**Hand-over after the customer visit: folding camera quadcopter**

The customer is a consumer brand that sells travel gadgets and has them made under contract. It wants a foldable mini quadcopter drone with a camera, for hikers and families who film from the air and carry it in a jacket. They plan 500,000 a year. It is a middle-priced product: cost matters, but a shaky picture or a loose fold would come back as returns.

What they need:
- Take-off mass of 249 g at most, battery included. Above that, many buyers have to register it.
- 32 minutes of hover on one charge.
- Full thrust of at least 1.7 times its weight, for gusts and climbing. The airframe must carry 1.5 N of lift at each rotor.
- Folded, it goes into a pouch of 155 x 105 x 65 mm. It folds by hand without tools, and nothing may fold up in flight.
- The picture stays level while the aircraft banks up to 30 degrees. The camera looks from 30 degrees above level to straight down.
- The camera must not touch the ground, whether the aircraft stands open or folded.
- Live picture to the pilot at 2 km in open country.
- The owner changes the battery without tools and can't put it in the wrong way up. It is charged outside the aircraft.
- USB-C and microSD can be reached from outside.
- Dry weather, with dust and grass.

Given parts: the brand has already bought its camera module, 1/3 inch, f/2.2, on an 11 x 11 mm board, 13 mm long with its lens.

The maker is a moulder of small consumer electronics with a turning and stamping shop. It won't promise to fill shells thinner than 0.9 mm, and it wants side slides in the big moulds avoided, because they slow the cycle.

## Design

Axes: x points to the nose, z up from the ground.

**1. Lift 249 g on little power**

249 g is 2.44 N, or 0.61 N per rotor. Ideal hover power is T^1.5/√(2ρA). A 119 mm disc needs 2.9 W and a 76 mm disc 4.5 W, so I take the large one. The front and rear rotor axes stand 119 mm apart, so the discs just meet in plan; they also lie 23 mm apart in height.

**2. Store 32 minutes**

I estimate 38 W in a hover at 249 g, electronics included. One 18650 cell holds 3.6 V x 3 Ah = 10.8 Wh. Even if leaving out the second cell's 46 g cuts power to 28 W, that is 23 minutes. Two cells in series hold 21.6 Wh: 34 minutes. In parallel they would double the 14 A of a full climb in the battery's leads.

The cells lie side by side. One above the other, they would add 18.7 mm to a body 57 mm high and break the 65 mm limit.

**3. Fold four arms beside one body**

Each motor stands about 70 mm from its hinge. With all hinges at one height, front and rear arms would have to lie side by side, and one more 8.6 mm arm on each side would widen the folded 94 mm to about 111 mm, over the limit. So the front arms sit high and swing back 105.5° about vertical axes. The rear arms sit low and turn 179° about level, skewed axes, down and forward, and end under the front ones with their motors upside down. Rear thrust then presses the arm on to its open stop.

**4. Keep an open arm open**

A plain friction joint under 22 N, at 5.3 mm radius and μ = 0.2, holds 23 N·mm, against 17 N·mm of peak motor reaction. That is too close. Instead, each arm's barrel has pockets that ride on two teeth of its seat. Ten disc springs press with 22 N, and the ramps rise 0.6 mm in 10°: 22 x 0.6/0.175 = 76 N·mm before friction. The teeth are still on their ramps at both stops, so neither stop leaves the arm free to turn; the play in its bore remains.

An arm turns on an aluminium sleeve of 2.96 mm in a reamed 3 mm bore. Thrust bends it with 1.5 N x 69.4 mm = 104 N·mm; its section modulus of 1.9 mm³ gives 55 MPa.

The front seats are moulded into the hull. The rear ones face sideways, which a mould opening up and down can't release, so they are separate acetal blocks, keyed and screwed under the hull.

**5. Shells and arms**

Hull, canopy, belly cover, battery bay and battery case are PC-ABS with 0.9 mm as their basic wall, shaped to leave their moulds without slides. Arms are channels with walls of 1 to 1.1 mm, open below for the wires and closed by bonded covers. A leg grows from each front cup and holds a dipole antenna, clear of the boards.

**6. Rotors**

A rotor gives an estimated 0.61 N at 8,900 rpm and 6 mN·m. At 263 g (see the check) a hover needs 0.65 N, so about 9,150 rpm and 6.3 mN·m. A direct-drive 1503 outrunner gives 8 mN·m rated and 17 peak. Throttle is limited to 12,800 rpm, estimated at 1.25 N; torque there is 6 x (12,800/8,900)² = 12 mN·m, so only for short climbs. Two 682ZZ bearings carry a 2 mm hardened shaft. Thrust passes through a collar and the inner races to the lip of the aluminium base.

Blades are PA6-GF30, two per rotor, each free on a shoulder screw: spin pulls them straight, and they trail along the arm for folding.

**7. A level picture**

A single tilt axis can't level the camera in a bank. Three small direct-drive motors do yaw, roll and pitch. 10 g hung 5 mm off an axis asks 0.5 mN·m; each motor gives 2. Bent fingers between horns stop roll at 37° each way and pitch at 110° down and 35° up.

The gimbal hangs from a plate that stands on four silicone dampers, 1.2 N/mm together. With 13 to 19 g on them it bounces at 40 to 48 Hz, against the rotors' 150 Hz or so in a hover.

**8. A battery that goes in one way**

The pack slides in from the tail. Bevels on its lower corners pass matching keys on the floor, so it enters only right way up. A tongue of its lid latches in the bay's roof; pressed, it lets a spring of 11.6 N push the pack out by 10 mm. A hinged door covers it.

**9. Boards, heat and wires**

The motor board lies above the bay with the satellite board ahead of it. The main board lies below, with USB-C and the card slot at the tail. The USB-C socket stands 1.5 mm past the board's edge, through the tail's wall; level with the edge, it would hold a plug off by as much. Its 2 W video processor has a die-cast heat sink over vents in the belly.

The compass sits in a corner of the nose, away from the battery leads, which lie against each other so that their fields cancel. Three 0.8 mm wires per motor run inside the arm and round the hinge's hub, where they have slack. A coaxial lead does the same from each leg.

**Making, at 500,000 a year**
- Injection moulding: shells, arms, covers, battery case and lid, camera housing (PC-ABS); rear hinge blocks (acetal); blades (PA6-GF30). Draft on the deep walls; slides only in small moulds such as the rear arms', hinge blocks' and camera housing's.
- Turning: hinge sleeves, bells and motor bases (6061-T6; the last two also milled and tapped), flux rings (steel), spacers and collars (brass).
- Shafts: stainless 420, cut, hardened and ground.
- Stamping: gimbal plate and arms (5052-H32, 1 mm), cell link and tabs (nickel-plated steel).
- Die casting: heat sink (A380), then drilled.
- Five circuit boards: FR4, etched and reflowed. Ejector spring: coiled from spring steel.
- Bought: cells, protection board, stators and magnets, bearings, disc springs, gimbal motors, dampers, connectors, antennas, screws.

**Assembly**
1. Build the motors, screw them into the arms, lay wires and antennas, bond the arm covers.
2. Fit each rear arm to its block, and the blocks to the hull.
3. Fit ejector spring, compass, dampers and gimbal, then the front arms from above.
4. Screw in the bay with motor board and door, then satellite board and canopy.
5. From below: main board, heat sink, belly cover.
6. Fit the blades and slide in the battery.

For service, four screws free the belly cover and expose the main board's inner sockets. A blade is one screw.

**Check against the brief**
- 249 g: **missed**. The pieces come to about 257 g, cables and solder to 6 g more: 263 g. Most shell walls are already at the moulder's limit. It must not be sold as under 250 g until at least 14 g come off outside the cells and a complete aircraft weighs in at 249 g or less. The model still has all of that excess weight, and which pieces must shed it is still to be worked out. Taken from the cells, those 14 g would leave about 21.6 x 78/92 = 18.3 Wh, or 29 minutes.
- 32 minutes: **missed** by the estimate. At 263 g a hover takes 38 x (263/249)^1.5 = 41 W, which empties the cells in about 31 minutes and leaves no reserve. Losing those 14 g with the cells kept as they are brings it back to an estimated 38 W and 34 minutes; that is only 2 minutes to spare, so the lightened aircraft's hover must be timed on one charge.
- Thrust of 1.7 times weight: to be tested. 4 x 1.25 N over 2.58 N gives 1.9.
- 1.5 N per rotor: to be tested, above all the hinge insert's hold in the plastic.
- Pouch: met, 137 x 94 x 57 mm folded.
- Folding without tools: met; the springs reach 27 N at the top of the ramps, so it takes up to 27 x 0.6/0.175 = 93 N·mm, or 93/69.4 = 1.3 N on a front motor before friction. Staying open in flight: to be tested in gusts; peak motor reaction pushes a front arm toward folding, so before friction it gives way at (76 - 17)/69.4 = 0.85 N sideways on its motor. Staying tight: not shown; the front teeth rub PC-ABS on PC-ABS, so their wear must be tested over a number of folds that the customer has yet to name.
- Camera angles: met in a hover and in a sideways bank; with the nose 30° down, the camera reaches level but no higher, and with the nose 30° up it can't look straight down. The full range at those tilts needs pitch stops past 60° up and 120° down; the customer must say whether it is wanted. Steadiness: to be tested.
- Camera off the ground: met on a flat floor, by about 3 mm open and 2 mm folded, with roll at its stop and the housing's front corner lowest.
- Bought camera module: met, its 11 mm board and 13 mm length go into a room 11.5 mm high and 16 mm long.
- 2 km picture: to be tested.
- Battery change: met; latch and door open by finger, and upside down the 39.3 mm wide lid meets keys 33 mm apart. Charging outside: through the pack's socket; the charger is still to be specified. USB-C and microSD: met, by sockets on the main board at openings in the tail, with 15.2 mm between the lugs for a plug's body of up to 12.35 mm.
- Dust and grass: to be tested. The motors are open and only their bearings are shielded.
- Shell walls: **missed** in the canopy's roof. It is 1 mm measured upright, and its facets fall at up to 28°: 1 x cos 28° = 0.88 mm, under the moulder's 0.9 mm. It must become 1.05 mm, which gives 0.93 mm there.
- Slide-free big moulds: met. In a few places the hull and canopy moulds shut off at under 2° and will wear there; those faces need exchangeable inserts.
- Cost: not costed.

Other weak spots: the battery door yields at an estimated 3 to 4 N if forced past its open stop; the section that gives must be thickened. Stator temperature in long climbs needs a bench test. The gate drivers' pin-out and supply range must be confirmed before the motor board is released.

design.py (build123d, millimetres) builds the pieces and their assembly, and ends with product, the parts list, where each made piece names the folder of its shop programs. Part 1 of 3:

FILE: design.py
"""A folding camera quadcopter of the 249 g class. +x is the nose, +y the left side, z is up."""
import math
from functools import cache

from build123d import *


LOW = (Align.CENTER, Align.CENTER, Align.MIN)
HIGH = (Align.CENTER, Align.CENTER, Align.MAX)
AHEAD = (Align.MIN, Align.CENTER, Align.MIN)
CUT = Mode.SUBTRACT
SIDES = (-1, 1)

# Shells: injection moulded. A corner is x, y, and how far from it its rounding begins.
WALL, PLAY, SEAM, DRAFT, SHUT_OFF, INNER_R = 0.9, 0.3, 0.1, 0.7, 3, 0.5
TAIL, HIP_X, BEND_X, WAIST_X, SHOULDER_X, BULKHEAD, NOSE, SKY = -50, -25, -6, 13.7, 26.3, 37, 70.6, 60
BELLY_Z, KEEL_Z, DECK_Z, FLOOR_Z, CHIN_Z, CEILING_Z = 6.5, 14, 23.2, 25, 33.5, 46.3
# Hull, level by level: height; half width at the hip and before the waist; x, half width and rounding of the waist; half width at shoulder and nose
FLANK = [(14, 20.8, 20.8, 6, 20.8, 12, 20.9, 19), (18, 21.2, 21, 6, 21, 12, 21.2, 19.3), (22, 22, 21.3, 6, 21.2, 12, 22.1, 20.3),
         (26, 23.3, 21.7, 6.5, 21.5, 12, 24.8, 23.2), (30, 24, 22.4, 8, 21.9, 12, 28.8, 27.3), (34, 24.3, 23.1, 10.5, 22.4, 11, 31.8, 30.1),
         (38, 24.5, 23.5, 12.3, 22.7, 9, 32.8, 31), (42, 24.7, 23.8, 13.2, 22.9, 6.5, 33.1, 31.2), (46, 24.9, 24, 13.6, 23.1, 4.5, 33.3, 31.4)]
NOSE_ROUND, NOSE_BOW, NOSE_RAKE = 9, 1.6, 3
CHIN = [(BULKHEAD - 0.2, 0), (BULKHEAD + 0.2, CHIN_Z), (62, CHIN_Z), (NOSE + 4, 42.5)]
# The seam under the canopy is the body's widest line: it climbs from the hips to the shoulders, and falls to the nose
SEAM_LINE = [(-75, FLOOR_Z), (HIP_X, FLOOR_Z), (12, 45.5), (40, 45.5), (85, 41.3)]
# Canopy, at the floor and in the sky: x and half width at the tail, half width at the hip, half width and rounding of the waist, half width at the shoulder, x and half width at the nose
SKIRT = [(FLOOR_Z - 1, TAIL, 22.1, 23.7, 23.9, 8, 34, NOSE + 0.8, 32), (SKY, TAIL + 0.7, 21.1, 22.4, 22.6, 1.5, 32.9, NOSE - 0.4, 30.9)]
# Roof: x, height on the centre line, half width and height of the crease, fall of the facet outside it
ROOF = [(-57, 53.1, 13.2, 52.1, 27), (-43, 55.8, 17, 54.9, 28), (-30, 56.7, 18, 56, 28), (-14, 57.1, 18, 56.5, 28), (2, 57, 18.2, 56.3, 27),
        (17, 56.4, 18.6, 55.5, 22), (31, 55.3, 19.5, 54.2, 17), (44, 53.4, 21, 52.1, 17), (56, 50.8, 23, 49.2, 15), (66, 47.9, 24, 46.6, 10), (75, 44.4, 24, 44.2, 3)]
CREASE_R, CANOPY_EDGE, BROW_BOW, BROW_H, ROOF_T = 1.5, 0.9, 5.2, 2, 1
# Hips: the canopy's blister, its section with the hollow that runs up into the flank, and the hull's eave under it
HIP = [(-49.6, 19, 0), (-48.1, 30.8, 2), (-30.2, 31.7, 1.5), (-21.4, 19, 0)]
HIP_SECTION = [(18, 43, 0), (23.6, 28.2, 5), (36, 27.3, 0), (36, 20, 0), (18, 20, 0)]
EAVE = [(-48.7, 19, 0), (-48.7, 31.6, 2), (-30, 32.6, 2), (-27.6, 28.8, 1.5), (-23.5, 28, 1.5), (-20.3, 23.4, 0), (-20.3, 19, 0)]
FAIRING = [(HIP_X - 1, 19), (HIP_X - 1, 23.5), (-20.3, 23.5), (BEND_X, 20.6), (BEND_X, 19)]
# Tail shelf: the left bumper lug at the keel and at the floor, the pocket that cores it, and the line that trims it from below
LUG_GAP, SHELF_X = 15.2, -59.6
LUG = [(KEEL_Z, [(-48.7, 7.8, 0), (SHELF_X - 0.4, 7.8, 0), (-65.2, 11.7, 1.5), (-59.8, 18.2, 3), (-53.8, 24.6, 3), (-49.4, 29.6, 0), (-48.7, 29.1, 0)]),
       (FLOOR_Z, [(-47, 7.6, 0), (SHELF_X, 7.6, 0), (-64.7, 11.7, 1.5), (-58.4, 17.6, 3), (-51.4, 21.5, 3), (-48.9, 29.4, 0), (-47, 28.9, 0)])]
LUG_POCKET = [(KEEL_Z, [(TAIL - 0.2, 8.7, 0), (-59.7, 8.7, 0), (-63.6, 11.7, 1.2), (-59, 17.5, 2), (-53.3, 23.6, 1), (TAIL - 0.2, 23.6, 1)]),
              (FLOOR_Z - 1.2, [(TAIL - 0.4, 8.9, 0), (-59.3, 8.9, 0), (-63.1, 11.7, 1.2), (-57.9, 16.9, 2), (-52.6, 19.9, 1), (TAIL - 0.4, 19.9, 1)])]
LUG_TRIM = [(-75, 28), (-56, KEEL_Z)]
LUG_HOLE, LUG_HOLE_D, SHELF_SLOT_X, SHELF_SLOT = (-58.6, 13), 2.4, -56, (2.8, 8.6)
# Belly cover, level by level: height, the tail's x, the corners of the hip's pod, and the flank's half width and front end
BELLY = [(BELLY_Z, -47, (-46, 22.5), (-43.6, 25.7), (-30, 16.6), 33.5), (9.5, -48.9, (-48.2, 25.3), (-45.7, 27.8), (-32.8, 19.2), 35.7),
         (KEEL_Z - SEAM, TAIL, (TAIL + 0.1, 28), (-48, 30.1), (-34, 20.8), BULKHEAD - 0.1)]
# Belly feet: x and height of the tip. The front pair keep the camera off the ground while the legs are folded away
FEET, FOOT_Y, FOOT, FOOT_DRAFT = ((-40.5, 0), (27.5, 0.7)), 10.5, (9, 5), 8

# Openings in the shells, and the canopy's locating ribs
FLOOR_WINDOW, FLOOR_WINDOWS, GIMBAL_WELL, GIMBAL_WELL_X = (30, 3), [(-23.5, 33), (8.5, 20)], (23, 22, 4), 51
ROOF_WINDOWS, ROOF_WINDOW_W = [(-16, 46), (18, 11)], 26
LEAD_SLOT_X, LEAD_BAY = 33.4, (30.5, 13.6, 19)
INTAKE_X, INTAKE, INTAKE_PITCH, INTAKES = 66, (4.5, 1.8), 5, 7
BULKHEAD_VENT, BULKHEAD_PITCH, BULKHEAD_VENTS = (3, 8), 7, 5
BELLY_VENT, BELLY_PITCH, BELLY_VENTS, LAMP_D, SLIT = (22, 2), 4.5, 7, 1.6, 1
CANOPY_RIBS, CANOPY_RIB, CANOPY_RIB_DROP = [(-5, 22), (56, 30.7)], (0.8, 0.9), 2

# Thread-forming screws, 1.7 mm, and 1.4 mm for the small boards, and their bosses
BOARD_SCREW_D, BOARD_PILOT_D, BOARD_CLEAR_D = 1.4, 1.1, 1.7
TAPPER_D, PILOT_D, CLEAR_D, HEAD_ROOM_D, HEAD_ROOM_H, BOSS_D, CUP_D, DRIVER_D = 1.7, 1.4, 2, 3.7, 1.5, 4, 5.5, 4.6
NOSE_SCREW, NOSE_SEAT_Z, TAIL_SCREW = (47, 26.5), 41.5, (-45.5, 16.9)
BELLY_SCREWS = [(x, s * y) for x, y in ((28, 17.6), (-17, 17.6)) for s in SIDES]
BAY_SCREWS = [(x, s * y) for x, y in ((30.8, 10.5), (-28.8, 23.2)) for s in SIDES]

# Fold hinges: disc springs press the cam track on the end of the arm's barrel on to the two teeth of its seat, whose ramps drive the arm on to its stop, open or folded
# The springs press with 22 N at a stop and 27 N on the lands between. The barrel's bore is cored, then reamed to the sleeve, so that the arm doesn't rock.
BARREL_R, BARREL_L, HUB_R, WIRE_ROOM, SPRING_SEAT, HUB_BORE, HUB_CORE = 6, 9, 2.6, 4.1, 5.1, 3, 2.8  # lengths from the seat's face
CAM_INNER, CAM_H, CAM_CREST, CAM_LIFT, CAM_RAMP, POCKET_DEPTH = 4.6, 0.8, 13, 0.6, 10, 0.9  # crest and ramp in degrees
CAM_GAP = CAM_H - CAM_LIFT
SLEEVE_D, SLEEVE_BORE, SLEEVE_PLAY, SLEEVE_CHAMFER, FLANGE_D, FLANGE_T, SPRING_BORE = 3, 2.1, 0.04, 0.15, 8.2, 0.7, 8.5
DISCS, DISC_D, DISC_BORE, DISC_T, DISCS_FITTED, DISCS_BITE, WASHER = 10, 8, 3.2, 0.2, 2.9, 0.2, (6, 3, 0.2)
INSERT_D, INSERT_L, INSERT_SUNK, INSERT_BOSS_D, HINGE_SCREW_L, TIP_ROOM_D = 3, 3, 0.3, 5.6, 12, 2.4
FLANGE_TOP = SPRING_SEAT + WASHER[2] + DISCS_FITTED + FLANGE_T
SLEEVE_L = FLANGE_TOP + INSERT_SUNK
# Front seats stand in the shoulders, in a scoop whose two ends are the stops
SCOOP_Z, SCOOP_BACK, WIRE_GATE, STOP_POST = 35.3, 21.3, (315, 60), (33.6, 37, 29.2)
SHOULDER_CORE, SHOULDER_CORE_D = (21.2, 24.4), 3.4  # a pin that keeps the shoulder from sinking
# Rear seats are blocks under the eaves. Their axis lies level, between the open and the folded arm, which so turns down and under and ends with its motor beneath
SKEW, BLOCK_W, BLOCK_T, BLOCK_HOOD, BLOCK_SCREW, BLOCK_LUG, BLOCK_PEG, WIRE_ARC = 56.5, 15, 1.6, 2.5, (-2.8, 4.3), (4.6, 3.8, 4.8), (2, 0.8), 120
BLOCK_RIB, BLOCK_DEPTH = 0.9, INSERT_SUNK + INSERT_L + 1

# Left arms: seat, bearing when open, fold, bearing of the teeth from the arm; then, from the seat, the motor's place along and across, the cup's rim and its cant,
# the parting, the root's, step's and far end's height on top and underneath, the cup's lower edge, and the radii that blend the shank into the cup
FRONT = dict(seat=(29.5, 26.3, 36.5), open=71, fold=105.5, teeth=-37, length=69.3, offset=-4.5, rim=4, cant=4,
             parting=2.6, top=(7, 8, 5.8), under=(1.2, -4.6), cup=-3.2, blend=(7, 25))
REAR = dict(seat=(-40.8, 25.8, 16.3), open=106, fold=-179, teeth=0, length=69.8, offset=2.7, rim=1.2, cant=3,
            parting=0, top=(3, 3.8, 2.9), under=(-3.12, -5.2), cup=-6, blend=(12, 6))
ARM_WALL, ARM_W, NECK_W, NECK, ARM_STEP, ARM_RAMP, ARM_EDGE = 1.1, 8.6, 7.2, (11, 19), (14, 17), (13, 9.6), 0.5
CUP_OUT_D, CUP_IN_D, CUP_TAPER, CUP_RECESS_D = 19.4, 17.3, 2.5, 16.7
ARM_RIB, ARM_RIB_FROM_MOTOR = (1, 4.5, 0.4), 15.5  # across the top of a rear arm
COVER_X, COVER_L, COVER_PLAY, LEDGES_X, LEDGE, MOUTH, WIRE_NOTCH = 11.5, 48, 0.1, (22, 39, 56), 0.9, (2.2, 5.2), 4
# The leg grows out of the front cup. Level by level, from the motor: height over the ground, x and half thickness of the inner edge, centre and radius of the outer one
LEG = [(39.7, 5.4, 7.3, 7, 2.4), (39, 5.4, 7.7, 8.9, 2.9), (37.5, 5.4, 7.8, 10.6, 3), (35.3, 5.4, 7.7, 11.7, 3), (32.8, 5.4, 7.1, 12.1, 2.9), (30, 5.6, 5.6, 12.2, 2.75), (25, 6.2, 3.8, 12.3, 2.55),
       (20, 6.9, 3, 12.35, 2.4), (15, 7.6, 2.65, 12.4, 2.25), (10, 8.3, 2.4, 12.45, 2.1), (5, 9, 2.2, 12.5, 1.95), (0, 9.7, 2, 12.55, 1.8)]
LEG_TOE, LEG_RAKE, LEG_GROOVE, ANTENNA = 0.7, 1, (5.6, 2), (2.4, 0.4, 26)  # the groove's width at the cup and at the foot

# Rotor motors, 1503 outrunners; depths are below the top of the bell
BELL_D, BELL_T, BELL_RIM, BELL_CHAMFER, BELL_HUB_D, BELL_HUB = 18, 2.5, 1.2, 0.5, 3.1, 3.5
WINDOW_R, SPOKE_W, CROSSBAR_W, WINDOW_CORNER = 7.5, 2.4, 6, 1.1
RING_BORE, RING_H, GLUE = 16.8, 6.3, 0.04
RIM_DEPTH, SEAT_DEPTH, SEAT_T = 8, 11, 1.4
SHAFT_D, SHAFT_L, SHAFT_PRESS, SHAFT_CHAMFER, COLLAR_PLAY = 2, 12, 0.02, 0.2, 0.02
BEARING_D, BEARING_T, RACE_D, BEARING_PRESS, LEAD_IN = 5, 2.3, 3.2, 0.01, 0.3  # 682ZZ
TUBE_D, TUBE_TOP, LIP_D, STEP_D = 6.4, 2.9, 4.2, 7.4
LOBES, LOBES_TURN = (0, 120, 240), 60
FOOT_T, FOOT_PCD, LOBE_R, LOBE_HOLLOW = 2.4, 12, 1.9, 10
STATOR_D, STACK_TOP, STACK_H, TEETH, TOOTH_W, POLES, AIR_GAP = 14.6, 3.9, 3, 12, 1.3, 14, 0.2
SPACER_BORE, SPACER_L = SHAFT_D + 0.1, SEAT_DEPTH - BELL_HUB - 2 * BEARING_T
SPACER_RIM_D, SPACER_RIM_L = 4.7, 1.3  # keeps the spacer within 0.15 of the axis until the shaft is in
COLLAR_L = SHAFT_L - SEAT_DEPTH
M16, M16_PITCH, M16_CLEAR = 1.6, 0.35, 1.9

# Blades: radius, leading edge, trailing edge, height of the chord's middle, pitch angle, thickness, camber
PIVOT_R, EYE_D, EYE_H, EYE_BORE = 5, 6.4, 2.3, 3
EDGE_T, AEROFOIL = 0.3, [(0, 0), (0.035, 0.65), (0.3, 1), (0.75, 0.92), (0.93, 0.58), (1, 0)]  # shares of the chord from its leading edge, and of the thickness
BLADE = [(0.6, 2.9, -2.9, 1.15, 0, 1.9, 0), (4, 3.9, -5.2, 1.3, 6, 1.6, 0.1), (8, 5.4, -6.9, 1.75, 12, 1.45, 0.35), (12, 6.5, -7.9, 2, 16, 1.3, 0.55), (16, 6.6, -8.3, 2.1, 18, 1.25, 0.65),
         (21, 6.3, -8.3, 2.1, 18, 1.2, 0.7), (27, 5.8, -7.9, 2.1, 17, 1.15, 0.65), (33, 5.2, -7.2, 2.1, 15, 1.1, 0.6), (39, 4.6, -6.3, 2.1, 13, 1.05, 0.5),
         (45, 4, -5.2, 2.1, 11.5, 1, 0.35), (50, 3.5, -4.1, 2.1, 10, 0.95, 0.2), (52.5, 3.2, -3, 2.1, 10, 0.9, 0.1), (54, 2.7, -1.6, 2.2, 10, 0.75, 0.05), (54.7, 1.9, 0, 2.3, 10, 0.5, 0)]
SWING, STOW_TOE = (-116.4, 128.2), 2  # back and forward until it meets its fellow; stowed, the two lie side by side, toed in
SHOULDER_D, SHOULDER_L, BLADE_HEAD_D, BLADE_HEAD_H, BLADE_THREAD_L = 2.8, 2.45, 5.4, 0.9, 2.4

# Corners: arm, side, bearing of the bell's crossbar, swing of its two blades, sense of turning
CORNERS = {
    "front right": (FRONT, -1, -24, (-30, 58), 1),
    "front left": (FRONT, 1, -6, (65, -12), -1),
    "rear right": (REAR, -1, -45, (-27, 81), -1),
    "rear left": (REAR, 1, -4, (45, -18), 1),
}

# Battery: two 18650 cells in series
CELL_D, CELL_L, CELL_X, CELL_Y, CELL_Z, CELL_CAP_D = 18.4, 65, -46.8, 9.35, 35.5, 8
PAPER_T, CELL_RING, BARRIER, GUARD_PAPER_H, SENSE_Z = 0.25, (18, 9.5), (60, 0.3, 8), 13, 30.9  # fish paper
PACK_BACK, PACK_FRONT, PACK_W, PACK_LEAD_IN, LID_Z = -48.3, 26, 39.3, 0.6, 45.1
KEY, KEY_PLAY, KEYS = 3, 0.2, [(-49.55, 1.2), (-34, 6), (15, 6)]  # the pack's lower corners are bevelled, and keys (x, length) fill the bay's; the door shuts on the first
STRAP_T, STRAP_W, WELD_HOLE, TAB_BELOW, TAB_RISE, TAB_TAIL, TAB_BEND_R = 0.3, 6, 1.5, 4, 6, 3.5, 0.3
# The latch lets go at 6 to 8 N on its pad, and the spring then pushes the pack out by 10 mm, from 11.6 N
LATCH_ROOT, LATCH_W, LATCH_RIB, LATCH_RIB_RUN, LATCH_DIP, LATCH_TURN = -24, 8, (4, 1.3), 16, 3.8, 4.9
BARB_X, BARB_L, BARB_H, BARB_PLAY, STRIKE = -44, 3.6, 1.7, 0.3, (29, 1.8)
PAD_Z, PAD_BACK, PAD_LEG, PAD_GAP_X = 40.5, -51.6, 1, 0.7
EJECT_D, EJECT_WIRE, EJECT_COILS, EJECT_FREE, EJECT_FITTED, EJECT_Z = 6, 0.6, 7, 18, 8, 28.8
SADDLE_IN, SADDLE_GLUE, LID_TABS_X = 10, 0.1, (-40, 10)
CONTACT_W, CONTACT_H, CONTACT_PITCH, CONTACT_BLADE, CONTACT_LEAD_IN = 14, 5, 3, (4.5, 0.6, 3), 0.5
GUARD = (1, 34, 15)
STOP_X, CELLS_FRONT, TAB_X = PACK_FRONT + 1, CELL_X + CELL_L, 31.2
GUARD_X = CELLS_FRONT + STRAP_T + PAPER_T
CRADLE_Z, WIRE_HOLE, WIRE_HOLE_D = 30.5, (-46.6, 21.9), 2.6
# The bay is a bridge over the pack: a roof with two rails, on two legs and the front wall
BAY_BACK, BAY_Y, BAY_LEG, RAIL_H, RAIL_END, BAY_FOOT = -49.2, 19.9, (-44.5, -25.5), 2, 20, 4.4
# The door hangs by two bars in the bay's ears, under the brow; a barb on the springy beam along its lower edge drops into the shelf
DOOR_X, DOOR_BOW, DOOR_T, DOOR_W, DOOR_TOP, DOOR_CORNER, DOOR_OPEN = -53.3, 2.7, 1.1, 40.2, 50.6, (13.6, 47.2), 131.7
DOOR_AXIS, DOOR_BAR_D, DOOR_BAR_PLAY, EAR_Y, EAR_W, EAR_WINDOW_Z = (-51.7, 49.6), 1.6, 0.2, 10, 3, 46.6
EAR_UNDER = [(-53.5, 48.8), (-52.5, 47.8), (-50.2, 47.4), (BAY_BACK, CEILING_Z)]
CATCH_Y, CATCH_H, CATCH_T, CATCH_BARB, CATCH_ROOM, CATCH_TURN, CATCH_GRIP = (-15, 3), 2.2, 2, (4, 0.8), 1.7, 4.8, 0.8

# Boards: middle x, underside, length, width, thickness, and their screw holes from that middle
BOARD_T, UPPER_BOARDS_Z = 0.8, 49.8
MOTOR_BOARD = dict(x=-17, z=UPPER_BOARDS_Z, length=48, width=37, t=BOARD_T, holes=[(x, s * 15.8) for x in (-21.3, 21.3) for s in SIDES])
SAT_BOARD = dict(x=22.5, z=UPPER_BOARDS_Z, length=29, width=22, t=BOARD_T, holes=[(4, s * 8.3) for s in SIDES])
MAIN_BOARD = dict(x=-7.5, z=15, length=82, width=30, t=BOARD_T, holes=[(29, -12), (29, 12), (3, 12), (-36, -12), (-36, 12)])
# The compass lies in a corner of the nose, far from the battery's leads; the gyroscope is bonded to the back of the camera module
COMPASS_BOARD = dict(x=59.5, y=-24.5, z=39.5, length=12, width=9, t=BOARD_T, holes=[(0.7, s * 2.2) for s in SIDES])
GYRO_BOARD = dict(length=10, width=10, t=BOARD_T, holes=[])
BOARD_HOLE_D, BOARD_R, BOARD_POST_D, BOARD_PEG_D, SAT_RESTS_X = 1.9, 2, 2.8, 1.6, 10.5
PATCH, PATCH_X, PATCH_FEED = (15, 15, 2), -6, 1.5
CHIP, CHIP_X, PAD_T, PAD_GAP = (10, 10, 1.2), 16, 1, 0.75
SINK, SINK_R, SINK_T, SINK_BOSS_D, FIN_T, FIN_H, FIN_PITCH, FINS, CAST_DRAFT = (31, 29), 2, 1, 4.4, 1.3, 3.2, 3.8, 5, 3
# Pads and sockets, from the middle of their board
BRIDGES_X, PHASE_X, PHASE_Y, PHASE_PITCH, SUPPLY_PAD, LINK_SOCKET, POWER_SOCKET = -4, 9, 15.8, 3.6, (21.3, 2), (14.4, 10.4), (20.8, 9)
SAT_SOCKETS, COMPASS_SOCKET, GYRO_PADS, GYRO_PAD_PITCH = dict(main=(11.8, 0.6), compass=(11.8, -7)), (-3.4, 0), (3.2, 0), 1.6
# All of the main board's inner sockets are underneath, in the open until the belly cover goes on
MAIN_SOCKETS = dict(gimbal=(38.4, 6.9), camera=(38.4, -7.7), link=(34.2, 3.7), satellite=(34.2, -5.3), power=(-3.2, 9.5), sensor=(-3, 0))
COAX_SOCKET = (34.1, 11.8)
USB_OPENING, CARD_W = (9.5, 3.7), 13
USB_SOCKET, CARD_SOCKET = (7.4, 8.9, 3.2, (8.3, 2.6)), (14.5, 14, 1.9, (11.2, 0.9))  # length, width, height and mouth
SENSOR_X, SENSOR_Z, SENSOR, SENSOR_HOLES, SENSOR_EYES = -20, 11.2, (9, 24, 0.8), 19, ((-3.2, 5), (3.4, 4))
BUTTON_X, BUTTON_L, BUTTON_W, BUTTON_GAP, LAMP_Y = -28.5, 16, 6, 0.4, 8  # tongue and switch together take about 2 N
SWITCH_H, SWITCH_TRAVEL = 1.6, 0.15  # B3U-1000P
BUTTON_TOP = MAIN_BOARD["z"] - SWITCH_H - BUTTON_GAP
BUTTON_TURN = round(math.degrees((BUTTON_GAP + SWITCH_TRAVEL) / (BUTTON_L - BUTTON_W / 2)), 1)

# Gimbal: yaw, roll and pitch motors on bent aluminium arms, under a damped plate
SHEET, BEND_R, BRACKET_W = 1, 1, 12
GIMBAL_D, GIMBAL_H, GIMBAL_END, GIMBAL_HOLES, GIMBAL_PILOT, PILOT_HOLE = 12, 6, 2.5, 7, 2.8, 3
YAW_X, CAMERA_X, CAMERA_Z = 52.5, 60.5, 18
# Each axis has a bent finger between two horns, which stop it outside the controller's range: 30 each way in yaw, 35 in roll, 90 down and 30 up
STOPS = dict(yaw=(-32, 32), roll=(-37, 37), pitch=(-110, 35))
FINGER_R, FINGER_W, HORN_W, CAMERA_HORN_H = 7.2, 3, 1.8, 2.2
# Hollow dampers of 0.3 N/mm each put the gimbal's bounce near 40 Hz; the rotors run at 148 Hz and more
DAMPER_H, DAMPER_D, DAMPER_WALL, DAMPER_NECK, DAMPER_SEAT, DAMPER_BORE, DAMPER_GRID = 4.5, 7, 0.4, 3.2, 4.2, 2.2, (13, 31)
PLATE_Z = CHIN_Z + WALL + DAMPER_H
CAMERA_BACK, CAMERA_FRONT, CAMERA_W, CAMERA_H, CAMERA_R = -8, 10.5, 16.4, 14, 3
MODULE_W, MODULE_BACK, LEAD_HOLE_D, LEAD_SLOT = 10, -4, 2.4, 1.4
CAMERA_WALL, BEZEL_D, BEZEL_H, GLASS_D, GLASS_T, ROLL_REACH = 1.1, 11, 1, 8, 0.6, 11.3
ROLL_X = CAMERA_X - ROLL_REACH - SHEET - GIMBAL_H


def polar(r, angle):
    return r * math.cos(math.radians(angle)), r * math.sin(math.radians(angle))


def lean(height, angle=DRAFT):
    return abs(height) * math.tan(math.radians(angle))


def along(line, x):
    """The height of a line of (x, z) points at x."""
    (x0, z0), (x1, z1) = next(pair for pair in zip(line, line[1:]) if x <= pair[1][0] or pair[1] is line[-1])
    return z0 + (z1 - z0) * (x - x0) / (x1 - x0)


def mirrored(half):
    """The corners of a plan that is the same left and right, from those of its left half."""
    return [(x, -y, *more) for x, y, *more in half if y] + half[::-1]


def rectangle(x0, x1, y0, y1, rounding=0):
    return [(x0, y0, rounding), (x1, y0, rounding), (x1, y1, rounding), (x0, y1, rounding)]


def outline(corners, z=0, inset=0, plane=Plane.XY):
    """A sketch through the corners, moved inward by inset."""
    spots = [Vector(*corner[:2]) for corner in corners]
    runs = [(after - here).normalized() for here, after in zip(spots, spots[1:] + spots[:1])]
    inward = Vector(0, 0, math.copysign(1, sum(a.cross(b).Z for a, b in zip(spots, spots[1:] + spots[:1]))))
    bends = []
    for k, corner in enumerate(corners):
        spot = spots[k] + inward.cross(runs[k - 1] + runs[k]) * (inset / (1 + runs[k - 1].dot(runs[k])))
        rounding = corner[2] if len(corner) > 2 else 0
        bends.append((spot - runs[k - 1] * rounding, spot, spot + runs[k] * rounding))
    with BuildSketch(plane.offset(z)) as sketch:
        with BuildLine():
            for bend, following in zip(bends, bends[1:] + bends[:1]):
                if bend[0] != bend[2]:
                    Bezier(*bend)
                Line(bend[2], following[0])
        make_face()
    return sketch.sketch


def tapered(corners, start, end, draft=DRAFT, inset=0, plane=Plane.XY):
    """The outline at start, drawn to end with draft."""
    with BuildPart() as part:
        loft([outline(corners, start, inset, plane), outline(corners, end, inset + lean(end - start, draft), plane)], ruled=True)
    return part.part


def across(corners, half=45, inset=0):
    """A side view, (x, z), drawn out to both sides."""
    with BuildPart() as part:
        extrude(outline(corners, 0, inset, Plane.XZ), half, both=True)
    return part.part


def under(line, rise=0):
    """All that lies under a line of (x, z) points."""
    return across([*[(x, z + rise) for x, z in line], (line[-1][0], -SKY), (line[0][0], -SKY)], 120)


def peg(d, start, end, at=((0, 0),), draft=DRAFT):
    """Round bosses or core pins, d across at start, which narrow toward end."""
    radii = (d / 2, d / 2 - lean(end - start, draft))
    with BuildPart() as part:
        with Locations(*[(x, y, min(start, end)) for x, y in at]):
            Cone(*(radii if end > start else radii[::-1]), abs(end - start), align=LOW)
    return part.part


def sector(inner, outer, middle, angle, z=0):
    """Part of a ring about the z axis."""
    with BuildSketch(Plane.XY.offset(z)) as ring:
        Polygon((0, 0), *[polar(2 * outer, middle + angle * k / 4) for k in range(-2, 3)], align=None)
        Circle(outer, mode=Mode.INTERSECT)
        Circle(inner, mode=CUT)
    return ring.sketch


def tube(outer, bore, length, align=LOW):
    with BuildPart() as part:
        Cylinder(outer / 2, length, align=align)
        Cylinder(bore / 2, length, align=align, mode=CUT)
    return part.part


def both(shape):
    return [shape, shape.mirror(Plane.XZ)]


def pair(x, y):
    return [(x, s * y) for s in SIDES]


def holes_of(board):
    return [(board["x"] + x, board.get("y", 0) + y) for x, y in board["holes"]]


# ---------------------------------------------------------------- hinge cams and seats

def cam_lobes(inner, outer, middle, crest, height):
    """Two opposite lobes on z = 0, with ramps to both sides of their crests."""
    with BuildPart() as lobes:
        for a in (0, 180):
            loft([sector(inner, outer, middle + a, crest + 2 * height * CAM_RAMP / CAM_LIFT), sector(inner, outer, middle + a, crest, height)], ruled=True)
    return lobes.part


def cam_teeth(middle):
    return cam_lobes(CAM_INNER + 0.1, BARREL_R - 0.1, middle, CAM_CREST, CAM_H)


def cam_pockets(arm):
    """Each pocket takes one tooth when the arm is open and the other when it is folded, both still on a ramp."""
    land = abs(arm["fold"]) - 2 * CAM_RAMP - CAM_CREST
    floor = 180 - land - 2 * POCKET_DEPTH * CAM_RAMP / CAM_LIFT
    return cam_lobes(CAM_INNER - PLAY, BARREL_R + PLAY, arm["teeth"] - arm["fold"] / 2 + 90, floor, POCKET_DEPTH).translate((0, 0, CAM_GAP))


def insert_hole():
    with BuildPart() as hole:
        Cylinder(INSERT_D / 2, INSERT_SUNK + INSERT_L, align=HIGH)
        Cone(INSERT_D / 2, INSERT_D / 2 + INSERT_SUNK, INSERT_SUNK, align=HIGH)
    return hole.part


AT_BLOCK = Pos(*REAR["seat"]) * Rot(0, 0, SKEW)
ON_X = Plane((0, 0, 0), x_dir=(0, 0, -1), z_dir=(1, 0, 0)).location  # from a hinge's own frame, in which z is its axis, to a rear block's or arm's
BLOCK_TOP = DECK_Z - REAR["seat"][2]


def block_places(x, y):
    """Where a pair of the rear blocks' screws or pegs lie in the hull."""
    return [spot for side in SIDES for spot in pair(*tuple((AT_BLOCK * Pos(x, side * y)).position)[:2])]


def make_rear_hinge_block():
    """x is the hinge's axis, and x = 0 the seat. The hood's two ends stop the arm; the same block serves left and right."""
    length, width, height = BLOCK_LUG
    foot = KEEL_Z - REAR["seat"][2]
    with BuildPart() as block:
        with BuildSketch(Plane.YZ):
            with Locations((0, foot)):
                Rectangle(BLOCK_W, BLOCK_TOP - foot, align=(Align.CENTER, Align.MIN))
            Circle(BARREL_R)
        extrude(amount=-BLOCK_T)
        with BuildSketch(Plane.YZ):
            with Locations((0, REAR["top"][0])):
                Rectangle(BLOCK_W, BLOCK_TOP - REAR["top"][0], align=(Align.CENTER, Align.MIN))
            Circle(BARREL_R + PLAY, mode=CUT)
            Rectangle(BARREL_R, 3 * BARREL_R, mode=CUT)
        extrude(amount=BLOCK_HOOD)
        for side in SIDES:
            add(tapered(rectangle(side * BLOCK_SCREW[1] - width / 2, side * BLOCK_SCREW[1] + width / 2, BLOCK_TOP - height, BLOCK_TOP), -BLOCK_T, -length, plane=Plane.YZ))
        # A rib from lug to lug, tied to the insert's boss, carries the lower tooth across the wires' slot
        with BuildSketch(Plane.YZ.offset(-BLOCK_T)):
            for radius, mode in ((BARREL_R, Mode.ADD), (BARREL_R - BLOCK_RIB, CUT)):
                Circle(radius, mode=mode)
                Rectangle(2 * radius, BARREL_R, align=(Align.CENTER, Align.MIN), mode=mode)
            Rectangle(2 * BARREL_R - BLOCK_RIB, BLOCK_RIB)
        extrude(amount=BLOCK_T - BLOCK_DEPTH)
        with Locations(ON_X):
            add(peg(INSERT_BOSS_D, -BLOCK_T, -BLOCK_DEPTH))
            add(cam_teeth(0))
            add([insert_hole(), peg(TIP_ROOM_D, 0, -BLOCK_DEPTH)], mode=CUT)
        extrude(ON_X * sector(INSERT_BOSS_D / 2 + 0.1, CAM_INNER, 0, WIRE_ARC), -BLOCK_T, mode=CUT)
        with Locations(*[(BLOCK_SCREW[0], side * BLOCK_SCREW[1], BLOCK_TOP) for side in SIDES]):
            Cylinder(PILOT_D / 2, height, align=HIGH, mode=CUT)
        with Locations((-BLOCK_T / 2, 0, BLOCK_TOP)):  # a key that sets it in the eave
            Box(BLOCK_T, *BLOCK_PEG, align=LOW)
    return block.part


# ---------------------------------------------------------------- body

@cache
def roof(drop=0):
    """All that lies under the crowned top and its two facets."""
    if drop:
        return roof().translate((0, 0, -drop))
    with BuildPart() as part:
        for x, crown, half, crease, fall in ROOF:
            edge = crease - (40 - half) * math.tan(math.radians(fall))
            with BuildSketch(Plane.YZ.offset(x)) as section:
                with BuildLine():
                    ThreePointArc((-half, crease), (0, crown), (half, crease))
                    Polyline((half, crease), (40, edge), (40, 5), (-40, 5), (-40, edge), (-half, crease))
                make_face()
                fillet(section.vertices().group_by(Axis.Y)[-1], CREASE_R)
        loft()
    return part.part


@cache
def tub(inset=0):
    """The hull's flanks, which tuck in under the waist and sweep out into the shoulders, with the bulkhead and the chin."""
    with BuildPart() as part:
        levels = []
        for z, hip, bend, waist_x, waist, sweep, shoulder, nose in FLANK:
            front = NOSE - lean(FLANK[-2][0] - z, NOSE_RAKE) * math.copysign(1, FLANK[-2][0] - z)
            half = [(TAIL + 2, hip - 0.3, 0), (HIP_X, hip, 8), (BEND_X - 2, bend, 1.5), (waist_x, waist, sweep), (SHOULDER_X, shoulder, 3), (front, nose, NOSE_ROUND), (front + NOSE_BOW, 0, 9)]
            levels.append(outline(mirrored(half), z + 0.7 * inset, inset))
        loft(levels)
        add(across([*CHIN, (CHIN[-1][0] + 5, CHIN[-1][1]), (CHIN[-1][0] + 5, 0)], inset=-inset), mode=CUT)
    return part.part


def scoop():
    """What the left front arm sweeps in the shoulder; its two ends are the stops."""
    floor, give = SCOOP_Z, lean(FRONT["seat"][2] + FRONT["parting"] - SCOOP_Z)
    flank = lambda bearing, side, half: [tuple(Vector(polar(reach, bearing)) + Vector(polar(half - give, bearing + 90 * side)))[:2] for reach in (0, 26)]
    ahead, behind = flank(FRONT["open"], -1, NECK_W / 2), flank(FRONT["open"] + FRONT["fold"], 1, ARM_W / 2)
    with BuildPart() as room:
        add(tapered([*ahead, (-26, 26), *behind[::-1]], floor, SKY, -DRAFT))
        add(peg(2 * (BARREL_R + PLAY), floor, SKY, draft=-DRAFT))
    return room.part.translate((*FRONT["seat"][:2], 0))


def shoulder_walls():
    """They line the left scoop: the wall that the folded arm meets, and the post that the open one meets"""
    with BuildPart() as walls:
        add(tapered(rectangle(WAIST_X - 8, SHOULDER_X, SCOOP_BACK - 0.2, 36), FLOOR_Z, CEILING_Z))
        add(tapered(rectangle(*STOP_POST, 36), FLOOR_Z, CEILING_Z))
        add(tub(WALL / 2), mode=Mode.INTERSECT)
    return walls.part


def front_seat():
    """The left one: a ring with the teeth, round a hub for the insert; the wires pass between the two, and leave through a gate"""
    x, y, z = FRONT["seat"]
    with BuildPart() as seat:
        add(peg(2 * BARREL_R, z, FLOOR_Z - 0.3, [(x, y)], -DRAFT))
        add(tub(0.2), mode=Mode.INTERSECT)
        with Locations((x, y, z)):
            add(cam_teeth(FRONT["open"] + FRONT["teeth"]))
    with BuildPart() as room:
        add(peg(2 * CAM_INNER, z, FLOOR_Z, [(x, y)]))
        gate = [(x + polar(r, WIRE_GATE[0] + side * WIRE_GATE[1] / 2)[0], y + polar(r, WIRE_GATE[0] + side * WIRE_GATE[1] / 2)[1]) for r, side in ((4, -1), (8, -1), (8, 1), (4, 1))]
        add(tapered(gate, z, FLOOR_Z + 2))
        add(peg(INSERT_BOSS_D, z, FLOOR_Z, [(x, y)], -DRAFT), mode=CUT)
        add([peg(SHOULDER_CORE_D, z, FLOOR_Z + 3, [SHOULDER_CORE]), peg(TIP_ROOM_D, z, FLOOR_Z + 7, [(x, y)])])
        add(tub(WALL + 0.1), mode=Mode.INTERSECT)
        with Locations((x, y, z)):
            add(insert_hole())
    return seat.part, room.part


def lug(levels):
    with BuildPart() as part:
        loft([outline(corners, z) for z, corners in levels], ruled=True)
        if levels is LUG_POCKET:
            fillet(part.edges().group_by(Axis.Z)[-1], INNER_R)
    return part.part


def hold():
    """The room under the floor, open below, and at each hip to the hinge block"""
    side, gap = FLANK[0][1] - WALL, PLAY / 2
    block = lambda x, y: tuple((AT_BLOCK * Pos(x, y)).position)[:2]
    with BuildPart() as room:
        add(tapered(mirrored([(TAIL + WALL, side), (SHOULDER_X, side), (BULKHEAD - WALL, side - 0.5)]), KEEL_Z - 1, FLOOR_Z - WALL))
        fillet(room.edges().group_by(Axis.Z)[-1].filter_by_position(Axis.X, HIP_X, BULKHEAD), INNER_R)
        add(peg(CUP_D, FLOOR_Z, DECK_Z, block_places(*BLOCK_SCREW)), mode=CUT)
        add(both(tapered([(TAIL + WALL + 0.1, 15), (TAIL + WALL + 0.1, block(-BLOCK_T, BLOCK_W / 2 + gap)[1] - 0.6), block(-BLOCK_T, BLOCK_W / 2 + gap + 0.2), block(BLOCK_HOOD + 2, BLOCK_W / 2 + gap + 0.2),
                          block(BLOCK_HOOD + 2, -BLOCK_W / 2 - gap - 0.2), block(-BLOCK_LUG[0], -BLOCK_W / 2 - gap - 0.2)], KEEL_Z - 1, DECK_Z)))
    return room.part


def floor_fittings():
    """The keys that admit the pack only right way up and centre it before its plug, and the cradle of its ejector spring"""
    foot, side = PACK_W / 2 - KEY - PLAY + KEY_PLAY, BAY_Y - 0.1
    outer, end = EJECT_D / 2 + 0.2 + WALL, PACK_FRONT + EJECT_FITTED
    with BuildPart() as trough:
        with BuildSketch(Plane.YZ.offset(STOP_X)):
            with Locations((0, EJECT_Z)):
                Circle(outer - WALL)
                Rectangle(2 * (outer - WALL), EJECT_D, align=(Align.CENTER, Align.MIN))
        extrude(amount=EJECT_FITTED)
        split(bisect_by=Plane((end, 0, EJECT_Z - EJECT_D / 2), z_dir=(-1, 0, lean(1))))
    with BuildPart() as fittings:
        for x, length in KEYS:
            for s in SIDES:
                extrude(outline([(s * foot, FLOOR_Z), (s * side, FLOOR_Z), (s * side, FLOOR_Z + side - foot - 0.5), (s * (side - 0.5), FLOOR_Z + side - foot - 0.5)], x, plane=Plane.YZ), length, dir=(1, 0, 0))
        add(tapered(rectangle(STOP_X + PLAY, end + WALL, -outer, outer), FLOOR_Z - WALL, CRADLE_Z))
        add(trough.part, mode=CUT)
    return fittings.part


def floor_openings():
    """Lightening windows, ways for leads and wires, for the driver of the canopy's rear screws, and for the door's barb"""
    lead_x, lead_in, lead_out = LEAD_BAY
    with BuildSketch(Plane.XY.offset(DECK_Z)) as openings:
        for x, length in FLOOR_WINDOWS:
            with Locations((x, 0)):
                RectangleRounded(length, *FLOOR_WINDOW)
        Polygon(*mirrored([(LEAD_SLOT_X, lead_in), (lead_x, lead_in), (lead_x, lead_out), (BULKHEAD - WALL - 0.3, lead_out)]), align=None)
        with Locations(*pair(*WIRE_HOLE)):
            Circle(WIRE_HOLE_D / 2)
        with Locations(*pair(*TAIL_SCREW)):
            Circle(DRIVER_D / 2)
        with Locations((DOOR_X - 0.1, CATCH_Y[1] - CATCH_BARB[0] / 2)):
            Rectangle(CATCH_T + 2 * PLAY, CATCH_BARB[0] + 4 * PLAY, align=(Align.MIN, Align.CENTER))
    return openings.sketch


@cache
def make_hull():
    """The middle frame: it carries the arms, the battery bay, the main board and the gimbal."""
    board_top, inner_chin = MAIN_BOARD["z"] + MAIN_BOARD["t"], CHIN_Z + WALL
    seat, seat_room = front_seat()
    with BuildPart() as cabin:
        add(tub(WALL))
        split(bisect_by=Plane.XY.offset(FLOOR_Z))
    with BuildPart() as hull:
        add([tub(), *both(tapered(FAIRING, FLOOR_Z + 10, DECK_Z))])
        add(cabin.part, mode=CUT)
        add(both(shoulder_walls()))
        add(under(SEAM_LINE), mode=Mode.INTERSECT)
        add(both(scoop()), mode=CUT)
        add(both(seat))
        add(both(seat_room), mode=CUT)
        # Eaves, the tail shelf with its two pierced lugs, and the tail's wall
        add(both(tapered(EAVE, DECK_Z, FLOOR_Z, 3)) + both(lug(LUG)))
        add(tapered(rectangle(SHELF_X, TAIL + 3, -LUG_GAP / 2 - 1, LUG_GAP / 2 + 1), FLOOR_Z, DECK_Z))
        add(tapered(rectangle(TAIL - 0.2, TAIL + 3, -20, 20), DECK_Z, KEEL_Z))
        add(both(lug(LUG_POCKET)) + [hold(), under(LUG_TRIM)], mode=CUT)
        with BuildSketch(Plane.XY.offset(FLOOR_Z)):
            with Locations((SHELF_SLOT_X, 0)):
                Rectangle(*SHELF_SLOT)
            with Locations(*pair(*LUG_HOLE)):
                Circle(LUG_HOLE_D / 2)
        extrude(amount=DECK_Z - FLOOR_Z, mode=CUT)
        extrude(floor_openings(), FLOOR_Z - DECK_Z, mode=CUT)
        add(floor_fittings())
        # Bosses for the main board, the belly cover, the bay, the canopy and the compass
        add(peg(BOSS_D, FLOOR_Z - 0.5, board_top, holes_of(MAIN_BOARD)))
        for x, y in BELLY_SCREWS:
            inner, outer = [math.copysign(v, y) for v in (abs(y) - BOSS_D / 2, FLANK[0][1] - 0.3)]
            add(tapered([(x - BOSS_D / 2, outer, 0), (x - BOSS_D / 2, inner, 1.8), (x + BOSS_D / 2, inner, 1.8), (x + BOSS_D / 2, outer, 0)], FLOOR_Z - 0.5, KEEL_Z))
        add(peg(BOSS_D - 0.6, FLOOR_Z - 0.5, FLOOR_Z - 3.8, BAY_SCREWS))
        add(peg(CUP_D, NOSE_SEAT_Z + 1, CHIN_Z + 0.4, pair(*NOSE_SCREW), -DRAFT))
        add(peg(BOARD_POST_D, CHIN_Z + 0.4, COMPASS_BOARD["z"], holes_of(COMPASS_BOARD)))
        add(peg(BOARD_PEG_D, COMPASS_BOARD["z"], COMPASS_BOARD["z"] + BOARD_T, holes_of(COMPASS_BOARD)))
        # Openings for the gimbal, its dampers and leads, and cooling air
        with BuildSketch(Plane.XY.offset(CHIN_Z - 1)):
            with Locations((GIMBAL_WELL_X, 0)):
                RectangleRounded(*GIMBAL_WELL)
            with Locations((YAW_X, 0)), GridLocations(*DAMPER_GRID, 2, 2):
                Circle(DAMPER_NECK / 2)
            with Locations((INTAKE_X, 0)), GridLocations(0, INTAKE_PITCH, 1, INTAKES):
                SlotOverall(*INTAKE)
        extrude(amount=8, mode=CUT)
        add(keel_notches(), mode=CUT)
        # Screw holes, and the sockets of the hinge blocks' keys
        add([peg(PILOT_D, board_top, board_top + 7, holes_of(MAIN_BOARD)), peg(PILOT_D, KEEL_Z, KEEL_Z + 7, BELLY_SCREWS), peg(BOARD_PILOT_D, FLOOR_Z, FLOOR_Z - 3.8, BAY_SCREWS)], mode=CUT)
        add([peg(HEAD_ROOM_D, NOSE_SEAT_Z, CHIN_Z - 1, pair(*NOSE_SCREW), -DRAFT), peg(CLEAR_D, NOSE_SEAT_Z, NOSE_SEAT_Z + 1, pair(*NOSE_SCREW))], mode=CUT)
        with Locations(*[(x, y, FLOOR_Z) for x, y in block_places(*BLOCK_SCREW)]):
            CounterBoreHole(CLEAR_D / 2, HEAD_ROOM_D / 2, FLOOR_Z - DECK_Z - 1, FLOOR_Z - DECK_Z)
        add(key_sockets(), mode=CUT)
    return hull.part


def key_sockets():
    with BuildPart() as socket:
        with Locations(AT_BLOCK * Pos(-BLOCK_T / 2, 0, BLOCK_TOP)):
            Box(BLOCK_T + 0.2, BLOCK_PEG[0] + 0.2, BLOCK_PEG[1] + 0.1, align=LOW)
    return both(socket.part)


def keel_notches():
    """Air inlets in the bulkhead, and the opening for USB-C and microSD in the tail"""
    width, height = BULKHEAD_VENT
    board_top = MAIN_BOARD["z"] + MAIN_BOARD["t"]
    with BuildPart() as notches:
        for k in range(BULKHEAD_VENTS):
            y = (k - (BULKHEAD_VENTS - 1) / 2) * BULKHEAD_PITCH
            add(tapered(rectangle(BULKHEAD - 2, BULKHEAD + 2, y - width / 2, y + width / 2), KEEL_Z - 1, KEEL_Z + height, 3))
        add(tapered(rectangle(TAIL - 2, TAIL + 2, -CARD_W / 2, CARD_W / 2), KEEL_Z - 1, board_top))
        add(tapered(rectangle(TAIL - 2, TAIL + 2, -USB_OPENING[0] / 2, USB_OPENING[0] / 2), KEEL_Z - 1, board_top + USB_OPENING[1] - 0.2))
    return notches.part


def skirt(inset=0, open_tail=False):
    """The canopy's flanks, before the roof cuts them."""
    with BuildPart() as part:
        levels = []
        for z, tail_x, tail, hip, waist, sweep, shoulder, nose_x, nose in SKIRT:
            back = [(tail_x - 6, tail - 6 * (hip - tail) / (HIP_X - tail_x), 0)] if open_tail else [(tail_x - BROW_BOW, 0, 19), (tail_x, tail, 1.2)]
            half = [*back, (HIP_X, hip, 8), (WAIST_X, waist, sweep), (SHOULDER_X, shoulder, 3), (nose_x, nose, NOSE_ROUND), (nose_x + NOSE_BOW, 0, 9)]
            levels.append(outline(mirrored(half), z, inset))
        loft(levels, ruled=True)
    return part.part


def blister(inset=0):
    with BuildPart() as part:
        add(tapered(HIP, FLOOR_Z - 1, 42, 3, inset))
        extrude(outline(HIP_SECTION, TAIL - 1, inset, Plane.YZ), HIP_X - TAIL + 8, dir=(1, 0, 0), mode=Mode.INTERSECT)
    return part.part


def canopy_room():
    """It is open at the tail, under the brow."""
    with BuildPart() as brow:
        with Locations((TAIL + 1.5, 0, CEILING_Z)):
            Box(12, 60, SKY, align=(Align.MAX, Align.CENTER, Align.MIN))
        add([roof(BROW_H), skirt(WALL + 0.1)], mode=CUT)
    with BuildPart() as room:
        add(skirt(WALL, open_tail=True))
        add(roof(ROOF_T), mode=Mode.INTERSECT)
        flanks = room.faces().filter_by(lambda f: abs(f.normal_at().Z) < 0.2 and f.center().X > TAIL)
        fillet([e for e in flanks.edges() if e.bounding_box().min.Z > FLOOR_Z + 1], INNER_R)
        add(brow.part, mode=CUT)
        add(both(blister(WALL)))
    return room.part

@cache
def make_canopy():
    with BuildPart() as fittings:  # screw bosses, ribs that set it in the hull, and ribs that keep the door's bars in their ears
        for spot, foot, depth in ((NOSE_SCREW, NOSE_SEAT_Z + 1, 6), (TAIL_SCREW, CEILING_Z + HEAD_ROOM_H + WALL, 4.7)):
            add(peg(BOSS_D - 0.4, foot, SKY, pair(*spot), -DRAFT))
            add(peg(PILOT_D, foot, foot + depth, pair(*spot)), mode=CUT)
        for x, y in CANOPY_RIBS:
            seam = along(SEAM_LINE, x)
            rib = rectangle(x - CANOPY_RIB[0] / 2, x + CANOPY_RIB[0] / 2, y - CANOPY_RIB[1], y)
            add(both(tapered(rib, seam - CANOPY_RIB_DROP, SKY, -0.5)))
            add(both(tapered(rectangle(x - CANOPY_RIB[0] / 2 + 0.05, x + CANOPY_RIB[0] / 2 - 0.05, y - 0.5, y + 3), seam + 0.6, SKY, -0.5)))
        add(both(tapered(rectangle(DOOR_AXIS[0] + 0.1, DOOR_AXIS[0] + 2.5, EAR_Y - 0.5, EAR_Y + 0.5), DOOR_AXIS[1] + DOOR_BAR_D / 2 + DOOR_BAR_PLAY + 0.1, SKY, -DRAFT)))
        add(roof(WALL / 2), mode=Mode.INTERSECT)
        add(skirt(WALL / 2), mode=Mode.INTERSECT)
    with BuildPart() as canopy:
        add(skirt())
        add(roof(), mode=Mode.INTERSECT)
        flanks = canopy.faces().filter_by(lambda f: abs(f.normal_at().Z) < 0.2)
        fillet([e for e in flanks.edges() if e.bounding_box().min.Z > FLOOR_Z + 1], CANOPY_EDGE)
        add(both(blister()))
        add(canopy_room(), mode=CUT)
        add(under(SEAM_LINE, SEAM), mode=CUT)
        add(fittings.part)
    return canopy.part


def bay_walls(thick=WALL):
    """The two legs, notched for a screw's head, and the front wall, notched for the plug; they lean outward to leave the mould"""
    levels, plug = [(z, lean(CEILING_Z - z), lean(CEILING_Z - z, SHUT_OFF)) for z in (FLOOR_Z, CEILING_Z)], (CONTACT_W + PLAY) / 2
    with BuildPart() as leg:
        loft([outline(rectangle(BAY_LEG[0] + shut, BAY_LEG[1] - shut, BAY_Y + drawn, BAY_Y + thick + drawn), z) for z, drawn, shut in levels], ruled=True)
        with Locations((*max(block_places(*BLOCK_SCREW)), FLOOR_Z)):
            Box(HEAD_ROOM_D + 1, HEAD_ROOM_D, 1.2, align=LOW, mode=CUT)
    with BuildPart() as front:
        loft([outline(rectangle(STOP_X + drawn - 0.1, STOP_X + thick + drawn, shut + 0.6 - BAY_Y, BAY_Y - 0.6 - shut), z) for z, drawn, shut in levels], ruled=True)
        add(tapered(rectangle(STOP_X - 1, STOP_X + 3, -plug, plug), CELL_Z + (CONTACT_H + PLAY) / 2, FLOOR_Z, -SHUT_OFF), mode=CUT)
    return [*both(leg.part), front.part]


@cache
def make_battery_bay():
    """It carries the upper boards, the plug, the latch's strike, the door and the canopy's tail"""
    top, outer = CEILING_Z + WALL, BAY_Y + WALL
    ear_x, ear_z, ear_r = *DOOR_AXIS, DOOR_BAR_D / 2 + DOOR_BAR_PLAY / 2
    with BuildPart() as bay:
        add(tapered(mirrored([(BAY_BACK, BAY_Y), (BAY_LEG[0], BAY_Y), (BAY_LEG[0], outer), (RAIL_END, outer), (RAIL_END + 4, BAY_Y - 0.6), (STOP_X + WALL, BAY_Y - 0.6)]), CEILING_Z, top))
        with Locations(*[(BAY_LEG[1], s * (BAY_Y + WALL / 2), CEILING_Z) for s in SIDES]):
            Box(RAIL_END - BAY_LEG[1], WALL, RAIL_H, align=(Align.MIN, Align.CENTER, Align.MAX))
        add(bay_walls())
        with BuildSketch(Plane.XY.offset(FLOOR_Z)):
            for x, y in BAY_SCREWS:
                reach, turn = (x - STOP_X - WALL / 2, 180) if x > 0 else (abs(y) - outer + 0.3, -math.copysign(90, y))
                with Locations((x, y)):
                    Circle(BAY_FOOT / 2 - 0.4)
                    Rectangle(reach, BAY_FOOT - 0.8, align=(Align.MIN, Align.CENTER), rotation=turn)
                    Circle(BOARD_CLEAR_D / 2, mode=CUT)
        extrude(amount=WALL)
        with BuildSketch(Plane.XY.offset(CEILING_Z)):
            for x, length in ROOF_WINDOWS:
                with Locations((x, 0)):
                    RectangleRounded(length, ROOF_WINDOW_W, FLOOR_WINDOW[1])
            with Locations((BARB_X - BARB_PLAY, 0)):
                Rectangle(BARB_L + 2 * BARB_PLAY, LATCH_W + 4 * PLAY, align=(Align.MIN, Align.CENTER))
        extrude(amount=WALL, mode=CUT)
        with Locations((BAY_BACK, 0, CEILING_Z)):  # the strike, which also ties the door's ears to the screws' cups
            Box(BARB_X - BARB_PLAY - BAY_BACK, *STRIKE, align=AHEAD)
        # Bosses and rests for the boards, cups for the canopy's screws, ears for the door
        add(peg(BOSS_D - 0.4, CEILING_Z, UPPER_BOARDS_Z, holes_of(MOTOR_BOARD)))
        add(peg(BOSS_D - 0.8, CEILING_Z, UPPER_BOARDS_Z, holes_of(SAT_BOARD)))
        add(peg(BOARD_POST_D - 0.6, CEILING_Z, UPPER_BOARDS_Z, [(SAT_RESTS_X, y) for _, y in SAT_BOARD["holes"]]))
        add(peg(BOARD_PILOT_D, UPPER_BOARDS_Z, CEILING_Z, holes_of(MOTOR_BOARD) + holes_of(SAT_BOARD)), mode=CUT)
        add(peg(CUP_D, CEILING_Z, top + HEAD_ROOM_H, pair(*TAIL_SCREW)))
        with Locations(*[Location((x, y, CEILING_Z), (180, 0, 0)) for x, y in pair(*TAIL_SCREW)]):
            CounterBoreHole(CLEAR_D / 2, HEAD_ROOM_D / 2, HEAD_ROOM_H, 3)
        with BuildSketch(*[Plane.XZ.offset(s * EAR_Y) for s in SIDES]):
            Polygon((BAY_BACK + 1, CEILING_Z), (BAY_BACK + 1, ear_z - 1.2), (ear_x + ear_r + WALL, ear_z + 0.6), (EAR_UNDER[0][0], ear_z + 0.6), *EAR_UNDER, align=None)
            with Locations(DOOR_AXIS):
                Circle(ear_r, mode=CUT)
                Rectangle(2 * ear_r, 2, align=(Align.CENTER, Align.MIN), mode=CUT)
        extrude(amount=EAR_W / 2, both=True)
    return bay.part


def door_plate(front, back):
    """What lies between two of the door's bowed faces, each so far ahead of its outside."""
    half = DOOR_W / 2
    with BuildPart() as plate:
        with BuildSketch(Plane.XY.offset(FLOOR_Z - 2)):
            with BuildLine():
                for by in (front, back):
                    ThreePointArc((DOOR_X + DOOR_BOW + by, -half), (DOOR_X + by, 0), (DOOR_X + DOOR_BOW + by, half))
                for s in SIDES:
                    Line((DOOR_X + DOOR_BOW + front, s * half), (DOOR_X + DOOR_BOW + back, s * half))
            make_face()
        extrude(amount=SKY - FLOOR_Z, dir=(0, 0, 1))
    return plate.part


def make_battery_door():
    foot, half, (root, tip), (barb_w, barb_h) = FLOOR_Z + PLAY, DOOR_W / 2, CATCH_Y, CATCH_BARB
    face = [(-half, foot), (half, foot), (half, DOOR_CORNER[1]), (DOOR_CORNER[0], DOOR_TOP), (-DOOR_CORNER[0], DOOR_TOP), (-half, DOOR_CORNER[1])]
    through = lambda corners: tapered(corners, DOOR_X - 2, TAIL + 2, 0, plane=Plane.YZ)
    with BuildPart() as catch:
        add(door_plate(CATCH_T, 0))
        add(through([(root - 2, foot), (tip - barb_w, foot), (tip - barb_w, FLOOR_Z - barb_h), (tip, FLOOR_Z - barb_h), (tip, foot + CATCH_H), (root - 2, foot + CATCH_H)]), mode=Mode.INTERSECT)
        add(across([(DOOR_X + 0.9, FLOOR_Z - barb_h), (DOOR_X + 2 * CATCH_T, FLOOR_Z - barb_h), (DOOR_X + 2 * CATCH_T, foot), (DOOR_X + CATCH_T + 0.6, foot)]), mode=CUT)  # the barb's lead-in
        with Locations((DOOR_X + 0.5, tip - barb_w / 2, foot + CATCH_H)):  # a lip for a fingernail
            Box(CATCH_GRIP + 0.5, barb_w, WALL, align=(Align.MAX, Align.CENTER, Align.MAX))
    with BuildPart() as door:
        add(door_plate(DOOR_T, 0))
        add(through(face), mode=Mode.INTERSECT)
        add(through(rectangle(root, tip + SLIT, FLOOR_Z, foot + CATCH_H + CATCH_ROOM)), mode=CUT)
        add(catch.part)
        add(both(through(rectangle(EAR_Y - EAR_W / 2 - PLAY, EAR_Y + EAR_W / 2 + PLAY, EAR_WINDOW_Z, SKY))), mode=CUT)
        with Locations(*[Location((DOOR_AXIS[0], s * EAR_Y, DOOR_AXIS[1]), (90, 0, 0)) for s in SIDES]):
            Cylinder(DOOR_BAR_D / 2, EAR_W + 2 * PLAY + 2)
    return door.part


def belly_shell(inset=0):
    with BuildPart() as part:
        levels = []
        for k, (z, tail, pod, seat_out, seat_in, front) in enumerate(BELLY):
            half = [(tail, 12, 0), (*pod, 0.8), (*seat_out, 0.8), (*seat_in, 0), (front, seat_in[1], (3, 2, 0.5)[k])]
            levels.append(outline(mirrored(half), z + inset * (1, 0.3, 0)[k], inset * (0.65, 1.25, 1.1)[k]))
        loft(levels, ruled=True)
        if inset:
            fillet(part.edges().group_by(Axis.Z)[0], INNER_R)
    return part.part


def belly_feet(wall):
    with BuildPart() as feet:
        for x, tip in FEET:
            with BuildSketch(Plane.XY.offset(BELLY_Z + wall)):
                with Locations(*pair(x, FOOT_Y)):
                    SlotOverall(*[size - 1.8 * wall for size in FOOT])
            extrude(amount=tip + 0.3 * wall - BELLY_Z, taper=FOOT_DRAFT)
    return feet.part


def belly_notches():
    """In the belly cover's rim: for the round feet of the hinge blocks, and for the microSD card"""
    with BuildPart() as foot:
        with Locations(AT_BLOCK * ON_X * Pos(0, 0, 2)):
            Cylinder(BARREL_R + 0.2, BLOCK_T + 5, align=HIGH)
    with BuildPart() as card:
        with Locations((TAIL, 0, MAIN_BOARD["z"] - 2.2)):
            Box(6, CARD_W, 3, align=LOW)
    return [*both(foot.part), card.part]


@cache
def make_belly_cover():
    """Vents, sensor windows, the power button and four hollow feet"""
    floor, rim = BELLY_Z + WALL, KEEL_Z - SEAM
    with BuildPart() as cups:
        add(peg(CUP_D, KEEL_Z, BELLY_Z, BELLY_SCREWS, -DRAFT))
        add(belly_shell(WALL / 2), mode=Mode.INTERSECT)
        add(peg(BOSS_D - 0.4, rim - 0.5, KEEL_Z, BELLY_SCREWS))
    with BuildPart() as belly:
        add([belly_shell(), belly_feet(0)])
        add([belly_shell(WALL), belly_feet(WALL)], mode=CUT)
        add(cups.part)
        add(peg(BOSS_D - 0.6, BELLY_Z + 0.4, SENSOR_Z, pair(SENSOR_X, SENSOR_HOLES / 2)))
        add(peg(BOARD_PILOT_D, SENSOR_Z, floor, pair(SENSOR_X, SENSOR_HOLES / 2)), mode=CUT)
        add([peg(HEAD_ROOM_D, KEEL_Z - 1, BELLY_Z - 1, BELLY_SCREWS, -DRAFT), peg(CLEAR_D, KEEL_Z - 1, KEEL_Z, BELLY_SCREWS), *belly_notches()], mode=CUT)
        with BuildSketch(Plane.XY.offset(BELLY_Z)):
            with Locations((MAIN_BOARD["x"] + CHIP_X, 0)), GridLocations(BELLY_PITCH, 0, BELLY_VENTS, 1):
                SlotOverall(*BELLY_VENT, rotation=90)
            for y, d in SENSOR_EYES:
                with Locations((SENSOR_X, y)):
                    Circle(d / 2 + PLAY)
            with Locations(*pair(BUTTON_X, LAMP_Y)):
                Circle(LAMP_D / 2)
            with Locations((BUTTON_X + BUTTON_W / 2 + SLIT, 0)):
                Rectangle(BUTTON_L + SLIT, BUTTON_W + 2 * SLIT, align=(Align.MAX, Align.CENTER))
            with Locations((BUTTON_X + BUTTON_W / 2, 0)):
                Rectangle(BUTTON_L, BUTTON_W, align=(Align.MAX, Align.CENTER), mode=CUT)
        extrude(amount=WALL, mode=CUT)
        add(peg(2.2, floor, BUTTON_TOP, [(BUTTON_X, 0)]))
    return belly.part
